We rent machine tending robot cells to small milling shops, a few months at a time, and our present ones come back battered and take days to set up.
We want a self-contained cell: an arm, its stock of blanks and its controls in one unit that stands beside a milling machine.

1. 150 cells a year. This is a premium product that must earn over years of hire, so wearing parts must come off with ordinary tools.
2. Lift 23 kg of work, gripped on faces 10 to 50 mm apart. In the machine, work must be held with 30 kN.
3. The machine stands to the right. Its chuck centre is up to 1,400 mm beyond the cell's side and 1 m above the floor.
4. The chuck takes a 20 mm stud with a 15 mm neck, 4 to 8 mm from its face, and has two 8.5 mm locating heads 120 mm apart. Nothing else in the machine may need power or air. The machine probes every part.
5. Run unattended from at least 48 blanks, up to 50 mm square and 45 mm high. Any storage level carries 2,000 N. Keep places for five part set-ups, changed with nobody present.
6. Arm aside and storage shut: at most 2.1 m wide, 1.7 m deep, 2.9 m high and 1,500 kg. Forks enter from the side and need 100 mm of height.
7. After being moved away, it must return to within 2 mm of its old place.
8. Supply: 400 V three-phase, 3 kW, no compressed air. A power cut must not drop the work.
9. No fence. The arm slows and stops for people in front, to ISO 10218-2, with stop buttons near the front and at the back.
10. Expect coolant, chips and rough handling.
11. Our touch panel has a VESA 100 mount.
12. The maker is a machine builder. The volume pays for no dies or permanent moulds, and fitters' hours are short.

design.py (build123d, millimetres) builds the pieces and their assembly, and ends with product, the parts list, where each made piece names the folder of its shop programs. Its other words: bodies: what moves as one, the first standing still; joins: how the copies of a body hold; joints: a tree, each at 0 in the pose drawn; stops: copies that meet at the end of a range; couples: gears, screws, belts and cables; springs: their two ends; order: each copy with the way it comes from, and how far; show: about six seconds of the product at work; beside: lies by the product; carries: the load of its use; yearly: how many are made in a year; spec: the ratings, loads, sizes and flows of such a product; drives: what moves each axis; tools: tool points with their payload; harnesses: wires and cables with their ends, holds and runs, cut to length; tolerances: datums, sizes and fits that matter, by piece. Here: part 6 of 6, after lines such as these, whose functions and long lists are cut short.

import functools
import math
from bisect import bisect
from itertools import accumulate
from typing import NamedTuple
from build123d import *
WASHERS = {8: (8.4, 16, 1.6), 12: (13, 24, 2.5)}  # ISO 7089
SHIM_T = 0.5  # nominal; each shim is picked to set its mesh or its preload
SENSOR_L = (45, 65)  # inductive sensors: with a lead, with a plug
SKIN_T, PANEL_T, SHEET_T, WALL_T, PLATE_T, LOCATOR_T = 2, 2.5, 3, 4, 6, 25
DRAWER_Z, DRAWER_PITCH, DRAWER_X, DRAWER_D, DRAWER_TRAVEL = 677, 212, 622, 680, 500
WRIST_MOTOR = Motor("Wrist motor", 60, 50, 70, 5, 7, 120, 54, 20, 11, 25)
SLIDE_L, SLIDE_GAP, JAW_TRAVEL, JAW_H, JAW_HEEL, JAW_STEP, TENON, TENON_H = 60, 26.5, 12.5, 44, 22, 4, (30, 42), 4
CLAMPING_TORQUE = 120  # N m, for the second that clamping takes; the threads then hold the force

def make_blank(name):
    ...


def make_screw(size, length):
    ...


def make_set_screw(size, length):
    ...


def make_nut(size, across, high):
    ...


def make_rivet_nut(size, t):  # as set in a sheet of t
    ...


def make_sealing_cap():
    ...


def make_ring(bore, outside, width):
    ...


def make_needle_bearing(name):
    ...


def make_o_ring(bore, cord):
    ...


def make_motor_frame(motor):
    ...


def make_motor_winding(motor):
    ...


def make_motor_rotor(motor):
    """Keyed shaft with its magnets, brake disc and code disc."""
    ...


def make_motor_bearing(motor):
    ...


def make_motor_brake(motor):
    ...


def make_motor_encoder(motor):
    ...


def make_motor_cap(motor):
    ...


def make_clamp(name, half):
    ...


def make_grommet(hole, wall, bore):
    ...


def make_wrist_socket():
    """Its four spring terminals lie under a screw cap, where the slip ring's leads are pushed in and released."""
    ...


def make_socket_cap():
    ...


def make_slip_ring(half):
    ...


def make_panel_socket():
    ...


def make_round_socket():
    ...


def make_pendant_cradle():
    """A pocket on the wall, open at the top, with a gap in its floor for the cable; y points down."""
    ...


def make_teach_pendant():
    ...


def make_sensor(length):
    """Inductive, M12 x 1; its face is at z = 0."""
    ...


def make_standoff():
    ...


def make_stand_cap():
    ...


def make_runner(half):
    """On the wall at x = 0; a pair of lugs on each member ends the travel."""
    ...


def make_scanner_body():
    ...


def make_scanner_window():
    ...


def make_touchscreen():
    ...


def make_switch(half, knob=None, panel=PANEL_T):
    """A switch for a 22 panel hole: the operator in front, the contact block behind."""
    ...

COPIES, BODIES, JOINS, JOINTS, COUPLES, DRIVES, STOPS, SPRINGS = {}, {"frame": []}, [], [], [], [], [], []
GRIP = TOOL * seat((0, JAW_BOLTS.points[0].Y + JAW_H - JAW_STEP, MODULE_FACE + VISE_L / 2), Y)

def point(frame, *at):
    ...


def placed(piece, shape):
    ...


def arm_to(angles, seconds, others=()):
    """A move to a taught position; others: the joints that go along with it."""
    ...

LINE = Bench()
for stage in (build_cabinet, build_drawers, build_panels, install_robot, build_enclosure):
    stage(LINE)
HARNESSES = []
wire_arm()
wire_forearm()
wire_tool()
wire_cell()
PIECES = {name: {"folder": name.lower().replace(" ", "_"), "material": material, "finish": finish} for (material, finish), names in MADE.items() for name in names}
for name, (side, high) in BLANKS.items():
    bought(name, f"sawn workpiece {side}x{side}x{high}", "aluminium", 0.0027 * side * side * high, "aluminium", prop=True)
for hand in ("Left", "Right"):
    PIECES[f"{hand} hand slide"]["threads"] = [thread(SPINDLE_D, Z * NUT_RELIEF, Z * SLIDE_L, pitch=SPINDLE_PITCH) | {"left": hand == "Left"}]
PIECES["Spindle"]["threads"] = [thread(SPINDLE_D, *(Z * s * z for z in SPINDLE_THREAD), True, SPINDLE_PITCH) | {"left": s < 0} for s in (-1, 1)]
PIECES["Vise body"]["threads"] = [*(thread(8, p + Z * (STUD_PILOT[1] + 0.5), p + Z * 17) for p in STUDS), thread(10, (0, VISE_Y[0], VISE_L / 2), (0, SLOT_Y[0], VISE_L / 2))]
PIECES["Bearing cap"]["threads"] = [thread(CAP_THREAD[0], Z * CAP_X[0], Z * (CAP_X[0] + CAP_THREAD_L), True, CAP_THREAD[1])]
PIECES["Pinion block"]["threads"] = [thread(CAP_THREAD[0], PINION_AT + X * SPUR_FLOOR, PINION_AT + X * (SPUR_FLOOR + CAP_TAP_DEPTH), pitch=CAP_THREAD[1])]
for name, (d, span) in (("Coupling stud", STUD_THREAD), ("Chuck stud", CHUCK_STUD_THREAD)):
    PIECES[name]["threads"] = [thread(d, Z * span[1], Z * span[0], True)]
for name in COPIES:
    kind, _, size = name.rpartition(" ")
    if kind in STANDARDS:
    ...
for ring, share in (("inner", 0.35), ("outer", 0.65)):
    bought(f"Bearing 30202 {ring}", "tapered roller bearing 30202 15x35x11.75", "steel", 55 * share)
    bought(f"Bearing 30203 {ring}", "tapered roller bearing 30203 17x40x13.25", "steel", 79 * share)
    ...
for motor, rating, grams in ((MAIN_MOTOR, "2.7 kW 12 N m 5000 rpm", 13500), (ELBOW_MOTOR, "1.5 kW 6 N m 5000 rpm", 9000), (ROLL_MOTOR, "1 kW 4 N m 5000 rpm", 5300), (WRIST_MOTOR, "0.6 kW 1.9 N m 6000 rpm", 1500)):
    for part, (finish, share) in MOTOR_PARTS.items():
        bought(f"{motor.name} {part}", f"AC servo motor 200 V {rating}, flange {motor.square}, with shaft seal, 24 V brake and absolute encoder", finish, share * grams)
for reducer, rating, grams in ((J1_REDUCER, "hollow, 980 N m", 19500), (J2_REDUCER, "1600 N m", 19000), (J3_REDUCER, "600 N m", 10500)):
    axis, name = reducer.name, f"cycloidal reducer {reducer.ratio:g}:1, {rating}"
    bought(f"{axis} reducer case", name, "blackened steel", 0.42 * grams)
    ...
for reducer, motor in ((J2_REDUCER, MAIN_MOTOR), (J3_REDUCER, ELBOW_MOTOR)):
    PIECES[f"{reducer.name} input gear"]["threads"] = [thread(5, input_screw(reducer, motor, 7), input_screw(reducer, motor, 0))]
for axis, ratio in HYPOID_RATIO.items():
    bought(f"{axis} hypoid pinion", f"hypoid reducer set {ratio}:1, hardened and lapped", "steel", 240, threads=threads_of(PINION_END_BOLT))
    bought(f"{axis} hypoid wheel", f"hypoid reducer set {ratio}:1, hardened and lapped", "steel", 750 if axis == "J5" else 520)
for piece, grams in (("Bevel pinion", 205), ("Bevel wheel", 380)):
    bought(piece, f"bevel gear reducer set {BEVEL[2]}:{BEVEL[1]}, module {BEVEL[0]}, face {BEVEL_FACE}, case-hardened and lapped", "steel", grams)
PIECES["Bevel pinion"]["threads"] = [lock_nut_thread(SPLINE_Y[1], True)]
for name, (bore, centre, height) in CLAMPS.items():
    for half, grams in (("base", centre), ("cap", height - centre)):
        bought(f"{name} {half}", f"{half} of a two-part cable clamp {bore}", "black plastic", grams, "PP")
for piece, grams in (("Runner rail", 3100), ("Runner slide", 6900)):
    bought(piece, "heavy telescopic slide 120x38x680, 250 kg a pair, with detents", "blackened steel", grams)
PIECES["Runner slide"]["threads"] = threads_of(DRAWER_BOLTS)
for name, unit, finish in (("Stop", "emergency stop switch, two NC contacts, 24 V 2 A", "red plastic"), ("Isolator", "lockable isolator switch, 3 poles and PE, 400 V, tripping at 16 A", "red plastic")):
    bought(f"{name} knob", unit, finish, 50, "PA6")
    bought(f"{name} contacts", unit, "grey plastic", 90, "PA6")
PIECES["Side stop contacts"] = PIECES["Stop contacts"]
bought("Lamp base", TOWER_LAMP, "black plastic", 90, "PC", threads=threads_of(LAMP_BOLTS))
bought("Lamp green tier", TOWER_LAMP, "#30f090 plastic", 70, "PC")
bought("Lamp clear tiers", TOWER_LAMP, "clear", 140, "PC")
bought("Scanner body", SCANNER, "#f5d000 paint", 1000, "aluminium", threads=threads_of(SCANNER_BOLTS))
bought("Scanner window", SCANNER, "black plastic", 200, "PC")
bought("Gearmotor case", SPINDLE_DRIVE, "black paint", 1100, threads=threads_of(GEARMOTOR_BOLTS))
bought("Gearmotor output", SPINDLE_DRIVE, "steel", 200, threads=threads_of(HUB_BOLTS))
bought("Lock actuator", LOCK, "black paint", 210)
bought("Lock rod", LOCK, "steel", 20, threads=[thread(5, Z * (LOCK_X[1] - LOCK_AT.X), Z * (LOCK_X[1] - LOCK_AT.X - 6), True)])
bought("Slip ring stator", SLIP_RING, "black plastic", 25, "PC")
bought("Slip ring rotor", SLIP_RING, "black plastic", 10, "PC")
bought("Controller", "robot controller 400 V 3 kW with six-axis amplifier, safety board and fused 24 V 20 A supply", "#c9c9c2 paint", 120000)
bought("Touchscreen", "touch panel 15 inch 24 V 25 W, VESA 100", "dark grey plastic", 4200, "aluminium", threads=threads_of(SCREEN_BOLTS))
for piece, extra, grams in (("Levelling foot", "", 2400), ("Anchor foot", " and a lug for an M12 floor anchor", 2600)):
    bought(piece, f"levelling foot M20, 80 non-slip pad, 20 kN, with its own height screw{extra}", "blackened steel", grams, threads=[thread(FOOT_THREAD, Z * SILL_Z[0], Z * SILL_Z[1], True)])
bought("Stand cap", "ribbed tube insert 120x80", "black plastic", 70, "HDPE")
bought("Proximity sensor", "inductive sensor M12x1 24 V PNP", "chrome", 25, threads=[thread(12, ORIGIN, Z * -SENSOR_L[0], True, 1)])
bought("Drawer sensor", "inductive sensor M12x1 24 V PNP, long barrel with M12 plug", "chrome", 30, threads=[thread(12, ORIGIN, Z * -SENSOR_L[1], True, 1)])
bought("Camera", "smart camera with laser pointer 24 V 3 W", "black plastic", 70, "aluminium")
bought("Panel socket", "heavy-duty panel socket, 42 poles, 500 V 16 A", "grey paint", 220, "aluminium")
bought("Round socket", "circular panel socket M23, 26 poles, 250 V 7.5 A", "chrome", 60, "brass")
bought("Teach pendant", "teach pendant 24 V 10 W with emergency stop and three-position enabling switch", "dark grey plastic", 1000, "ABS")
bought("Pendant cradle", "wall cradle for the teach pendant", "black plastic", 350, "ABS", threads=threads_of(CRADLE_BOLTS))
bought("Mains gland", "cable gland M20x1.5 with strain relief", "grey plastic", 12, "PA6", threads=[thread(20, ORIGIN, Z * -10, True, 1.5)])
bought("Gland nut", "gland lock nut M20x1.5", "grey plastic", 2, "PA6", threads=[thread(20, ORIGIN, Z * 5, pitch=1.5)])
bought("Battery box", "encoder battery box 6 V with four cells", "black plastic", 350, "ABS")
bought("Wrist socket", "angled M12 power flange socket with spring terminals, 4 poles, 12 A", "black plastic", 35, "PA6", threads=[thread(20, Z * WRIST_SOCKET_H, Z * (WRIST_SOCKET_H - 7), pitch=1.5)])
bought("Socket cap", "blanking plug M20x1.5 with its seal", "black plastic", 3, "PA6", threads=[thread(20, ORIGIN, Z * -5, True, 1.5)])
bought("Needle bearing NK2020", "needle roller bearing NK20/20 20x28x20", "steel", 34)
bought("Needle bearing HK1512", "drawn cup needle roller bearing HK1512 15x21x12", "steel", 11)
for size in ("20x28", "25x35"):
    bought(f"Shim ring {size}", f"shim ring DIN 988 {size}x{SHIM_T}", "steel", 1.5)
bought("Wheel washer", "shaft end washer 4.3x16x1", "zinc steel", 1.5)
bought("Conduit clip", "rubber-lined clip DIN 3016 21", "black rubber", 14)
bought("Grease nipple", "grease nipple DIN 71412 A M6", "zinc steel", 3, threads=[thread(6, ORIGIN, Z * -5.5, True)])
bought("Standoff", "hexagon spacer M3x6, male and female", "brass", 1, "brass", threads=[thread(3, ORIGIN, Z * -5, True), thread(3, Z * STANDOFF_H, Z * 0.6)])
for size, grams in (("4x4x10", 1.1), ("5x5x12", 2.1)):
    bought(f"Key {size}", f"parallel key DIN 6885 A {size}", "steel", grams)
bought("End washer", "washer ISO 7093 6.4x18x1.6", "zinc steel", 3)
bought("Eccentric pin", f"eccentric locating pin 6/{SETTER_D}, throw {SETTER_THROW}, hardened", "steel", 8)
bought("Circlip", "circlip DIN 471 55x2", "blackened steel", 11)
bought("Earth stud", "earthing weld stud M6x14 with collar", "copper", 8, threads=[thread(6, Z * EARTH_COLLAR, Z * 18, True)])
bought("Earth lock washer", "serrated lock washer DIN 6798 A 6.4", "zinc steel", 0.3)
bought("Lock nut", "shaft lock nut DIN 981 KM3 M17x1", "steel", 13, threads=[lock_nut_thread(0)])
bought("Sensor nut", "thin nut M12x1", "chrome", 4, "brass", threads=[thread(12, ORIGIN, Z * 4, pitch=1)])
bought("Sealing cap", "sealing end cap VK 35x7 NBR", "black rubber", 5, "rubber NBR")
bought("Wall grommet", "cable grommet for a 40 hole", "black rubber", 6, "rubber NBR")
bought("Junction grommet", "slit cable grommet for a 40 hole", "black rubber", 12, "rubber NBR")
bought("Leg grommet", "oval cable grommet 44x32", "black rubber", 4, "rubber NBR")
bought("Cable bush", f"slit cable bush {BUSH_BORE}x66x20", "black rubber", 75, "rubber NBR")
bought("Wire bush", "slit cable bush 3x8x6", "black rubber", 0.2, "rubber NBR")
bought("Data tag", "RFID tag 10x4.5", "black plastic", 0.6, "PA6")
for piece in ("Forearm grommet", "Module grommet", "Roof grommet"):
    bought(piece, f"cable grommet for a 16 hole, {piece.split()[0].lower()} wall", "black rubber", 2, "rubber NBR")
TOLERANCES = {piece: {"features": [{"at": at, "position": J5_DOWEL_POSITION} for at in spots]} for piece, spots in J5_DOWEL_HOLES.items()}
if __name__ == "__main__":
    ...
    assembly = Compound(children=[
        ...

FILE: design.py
        *placed("Module grommet", make_grommet(16, 5, 8)),  # Module grommet
        *placed("Needle bearing HK1512", make_needle_bearing("HK1512")),  # Needle bearing HK1512
        *placed("Needle bearing NK2020", make_needle_bearing("NK2020")),  # Needle bearing NK2020
        *placed("Nut M6", make_nut(6, 10, 5.2)),  # Nut M6
        *placed("O ring 105x2", make_o_ring(105, 2)),  # O ring 105x2
        *placed("O ring 135x2", make_o_ring(135, 2)),  # O ring 135x2
        *placed("O ring 191x2", make_o_ring(191, 2)),  # O ring 191x2
        *placed("O ring 30x2", make_o_ring(30, 2)),  # O ring 30x2
        *placed("O ring 35x2", make_o_ring(35, 2)),  # O ring 35x2
        *placed("O ring 45x2", make_o_ring(45, 2)),  # O ring 45x2
        *placed("O ring 70x2", make_o_ring(70, 2)),  # O ring 70x2
        *placed("O ring 75x2", make_o_ring(75, 2)),  # O ring 75x2
        *placed("Panel socket", make_panel_socket()),  # Panel socket
        *placed("Pendant cradle", make_pendant_cradle()),  # Pendant cradle
        *placed("Proximity sensor", make_sensor(SENSOR_L[0])),  # Proximity sensor
        *placed("Rivet nut M5 grip 2.5", make_rivet_nut(5, PANEL_T)),  # Rivet nut M5 grip 2.5
        *placed("Rivet nut M5 grip 3", make_rivet_nut(5, SHEET_T)),  # Rivet nut M5 grip 3
        *placed("Rivet nut M5 grip 4", make_rivet_nut(5, WALL_T)),  # Rivet nut M5 grip 4
        *placed("Rivet nut M6 grip 4", make_rivet_nut(6, WALL_T)),  # Rivet nut M6 grip 4
        *placed("Rivet nut M8 grip 4", make_rivet_nut(8, WALL_T)),  # Rivet nut M8 grip 4
        *placed("Roof grommet", make_grommet(16, SHEET_T, 6)),  # Roof grommet
        *placed("Round socket", make_round_socket()),  # Round socket
        *placed("Runner rail", make_runner("rail")),  # Runner rail
        *placed("Runner slide", make_runner("slide")),  # Runner slide
        *placed("Scanner body", make_scanner_body()),  # Scanner body
        *placed("Scanner window", make_scanner_window()),  # Scanner window
        *placed("Screw M10x40", make_screw(10, 40)),  # Screw M10x40
        *placed("Screw M10x50", make_screw(10, 50)),  # Screw M10x50
        *placed("Screw M12x40", make_screw(12, 40)),  # Screw M12x40
        *placed("Screw M16x45", make_screw(16, 45)),  # Screw M16x45
        *placed("Screw M3x6", make_screw(3, 6)),  # Screw M3x6
        *placed("Screw M3x8", make_screw(3, 8)),  # Screw M3x8
        *placed("Screw M4x10", make_screw(4, 10)),  # Screw M4x10
        *placed("Screw M4x12", make_screw(4, 12)),  # Screw M4x12
        *placed("Screw M4x20", make_screw(4, 20)),  # Screw M4x20
        *placed("Screw M4x30", make_screw(4, 30)),  # Screw M4x30
        *placed("Screw M5x12", make_screw(5, 12)),  # Screw M5x12
        *placed("Screw M5x16", make_screw(5, 16)),  # Screw M5x16
        *placed("Screw M5x20", make_screw(5, 20)),  # Screw M5x20
        *placed("Screw M5x25", make_screw(5, 25)),  # Screw M5x25
        *placed("Screw M5x60", make_screw(5, 60)),  # Screw M5x60
        *placed("Screw M6x12", make_screw(6, 12)),  # Screw M6x12
        *placed("Screw M6x16", make_screw(6, 16)),  # Screw M6x16
        *placed("Screw M6x20", make_screw(6, 20)),  # Screw M6x20
        *placed("Screw M6x25", make_screw(6, 25)),  # Screw M6x25
        *placed("Screw M6x30", make_screw(6, 30)),  # Screw M6x30
        *placed("Screw M6x50", make_screw(6, 50)),  # Screw M6x50
        *placed("Screw M6x55", make_screw(6, 55)),  # Screw M6x55
        *placed("Screw M6x60", make_screw(6, 60)),  # Screw M6x60
        *placed("Screw M6x80", make_screw(6, 80)),  # Screw M6x80
        *placed("Screw M8x20", make_screw(8, 20)),  # Screw M8x20
        *placed("Screw M8x25", make_screw(8, 25)),  # Screw M8x25
        *placed("Screw M8x30", make_screw(8, 30)),  # Screw M8x30
        *placed("Screw M8x50", make_screw(8, 50)),  # Screw M8x50
        *placed("Sealing cap", make_sealing_cap()),  # Sealing cap
        *placed("Sensor nut", make_nut(12, 17, 4)),  # Sensor nut
        *placed("Set screw M10x10", make_set_screw(10, 10)),  # Set screw M10x10
        *placed("Set screw M4x4", make_set_screw(4, 4)),  # Set screw M4x4
        *placed("Set screw M5x6", make_set_screw(5, 6)),  # Set screw M5x6
        *placed("Set screw M6x8", make_set_screw(6, 8)),  # Set screw M6x8
        *placed("Set screw M8x8", make_set_screw(8, 8)),  # Set screw M8x8
        *placed("Shim ring 20x28", make_ring(20.1, 27.8, SHIM_T)),  # Shim ring 20x28
        *placed("Shim ring 25x35", make_ring(25.1, 34.8, SHIM_T)),  # Shim ring 25x35
        *placed("Side stop contacts", make_switch("block", panel=SKIN_T)),  # Side stop contacts
        *placed("Slip ring rotor", make_slip_ring("rotor")),  # Slip ring rotor
        *placed("Slip ring stator", make_slip_ring("stator")),  # Slip ring stator
        *placed("Small blank", make_blank("Small blank")),  # Small blank
        *placed("Socket cap", make_socket_cap()),  # Socket cap
        *placed("Stand cap", make_stand_cap()),  # Stand cap
        *placed("Standoff", make_standoff()),  # Standoff
        *placed("Stop contacts", make_switch("block")),  # Stop contacts
        *placed("Stop knob", make_switch("operator", "mushroom")),  # Stop knob
        *placed("Teach pendant", make_teach_pendant()),  # Teach pendant
        *placed("Touchscreen", make_touchscreen()),  # Touchscreen
        *placed("Trunk clamp base", make_clamp("Trunk clamp", "base")),  # Trunk clamp base
        *placed("Trunk clamp cap", make_clamp("Trunk clamp", "cap")),  # Trunk clamp cap
        *placed("Wall grommet", make_grommet(40, WALL_T, 32)),  # Wall grommet
        *placed("Washer M12", make_ring(*WASHERS[12])),  # Washer M12
        *placed("Washer M8", make_ring(*WASHERS[8])),  # Washer M8
        *placed("Wheel washer", make_ring(4.3, 16, 1)),  # Wheel washer
        *placed("Wire bush", make_ring(3, 8.3, 6)),  # Wire bush
        *placed("Wrist clamp base", make_clamp("Wrist clamp", "base")),  # Wrist clamp base
        *placed("Wrist clamp cap", make_clamp("Wrist clamp", "cap")),  # Wrist clamp cap
        *placed("Wrist motor bearing", make_motor_bearing(WRIST_MOTOR)),  # Wrist motor bearing
        *placed("Wrist motor brake", make_motor_brake(WRIST_MOTOR)),  # Wrist motor brake
        *placed("Wrist motor cap", make_motor_cap(WRIST_MOTOR)),  # Wrist motor cap
        *placed("Wrist motor encoder", make_motor_encoder(WRIST_MOTOR)),  # Wrist motor encoder
        *placed("Wrist motor frame", make_motor_frame(WRIST_MOTOR)),  # Wrist motor frame
        *placed("Wrist motor rotor", make_motor_rotor(WRIST_MOTOR)),  # Wrist motor rotor
        *placed("Wrist motor winding", make_motor_winding(WRIST_MOTOR)),  # Wrist motor winding
        *placed("Wrist socket", make_wrist_socket()),  # Wrist socket
    ])

product = {
    "name": "Machine tending cell with a six-axis arm and a gripping vise",
    "yearly": 150,
    "pieces": PIECES,
    "bodies": BODIES,
    "joins": JOINS,
    "joints": JOINTS,
    "stops": STOPS,
    "couples": COUPLES,
    "springs": SPRINGS,
    "drives": DRIVES,
    "tools": [{"on": "Vise body-1", "at": point(GRIP), "payload_kg": 23}],  # between the jaws: the arm's 35 kg less module and vise
    "harnesses": HARNESSES,
    "tolerances": TOLERANCES,
    "order": LINE.steps,
    "beside": ["Floor locator-1", "Floor locator-2"],  # anchored to the floor, not to the cell
    "show": [
        arm_to((93, -22, -184.5, -71, 0, 5), 1.5),
        arm_to((8.1, 28.8, -183.6, -150.9, 11.6, 148.8), 0.9),
        arm_to((4, 48.9, -164.7, -154.7, 9.6, 148.6), 0.4),
        arm_to((1.8, 50.1, -165.8, -156.3, 7.6, 146.9), 0.1),
        arm_to((1.9, 48.4, -168.1, -156, 7.4, 146.4), 0.1),
        arm_to((6.8, 45.7, -164.9, -152.5, 12, 150.8), 0.2, {"drawer 3": DRAWER_TRAVEL / 4}),
        arm_to((10.5, 43.7, -160.3, -149.8, 15.8, 156.3), 0.2, {"drawer 3": DRAWER_TRAVEL / 2}),
        arm_to((13.4, 42.8, -154.1, -147.5, 19.1, 162.7), 0.2, {"drawer 3": DRAWER_TRAVEL * 3 / 4}),
        arm_to((15.7, 43.2, -145.8, -145.3, 22, 170), 0.2, {"drawer 3": DRAWER_TRAVEL}),
        arm_to((15.6, 45.1, -143.2, -145.4, 22.2, 170.6), 0.1),
        arm_to((16.7, 46.2, -137.1, -144.2, 23.8, 175.4), 0.1),
        arm_to((13.3, 25.5, -164.3, -147.7, 21.7, 169.3), 0.3),
        arm_to((-10.2, 28, -164.2, -171.2, 19.7, 167.7), 0.3),
        arm_to((-9.72, 34.3, -156.29, -170.7, 20.88, 168.87), 0.3),
        {"move": {"vise spindle": -720}, "seconds": 2, "steady": True},
        arm_to((-10.08, 29.56, -162.37, -171.05, 19.93, 167.93), 0.4, {"workpiece": 60}),
    ],
    "carries": [{"on": ["Drawer-1"], "newtons": 2000}],
    "spec": {
        "grams": 1200000,  # an estimate: the arm's 250 kg, controller, tool and cabinet
        "volts": 400,
        "watts": 3000,
        "mates": [["Rear wall-1", "VESA 100"]],
        "work": [{"drive": "vise spindle", "by": "motor", "out": "near jaw", "travel": 2 * JAW_TRAVEL, "newtons": 30000, "rated": 1000 * CLAMPING_TORQUE}],
    },
}
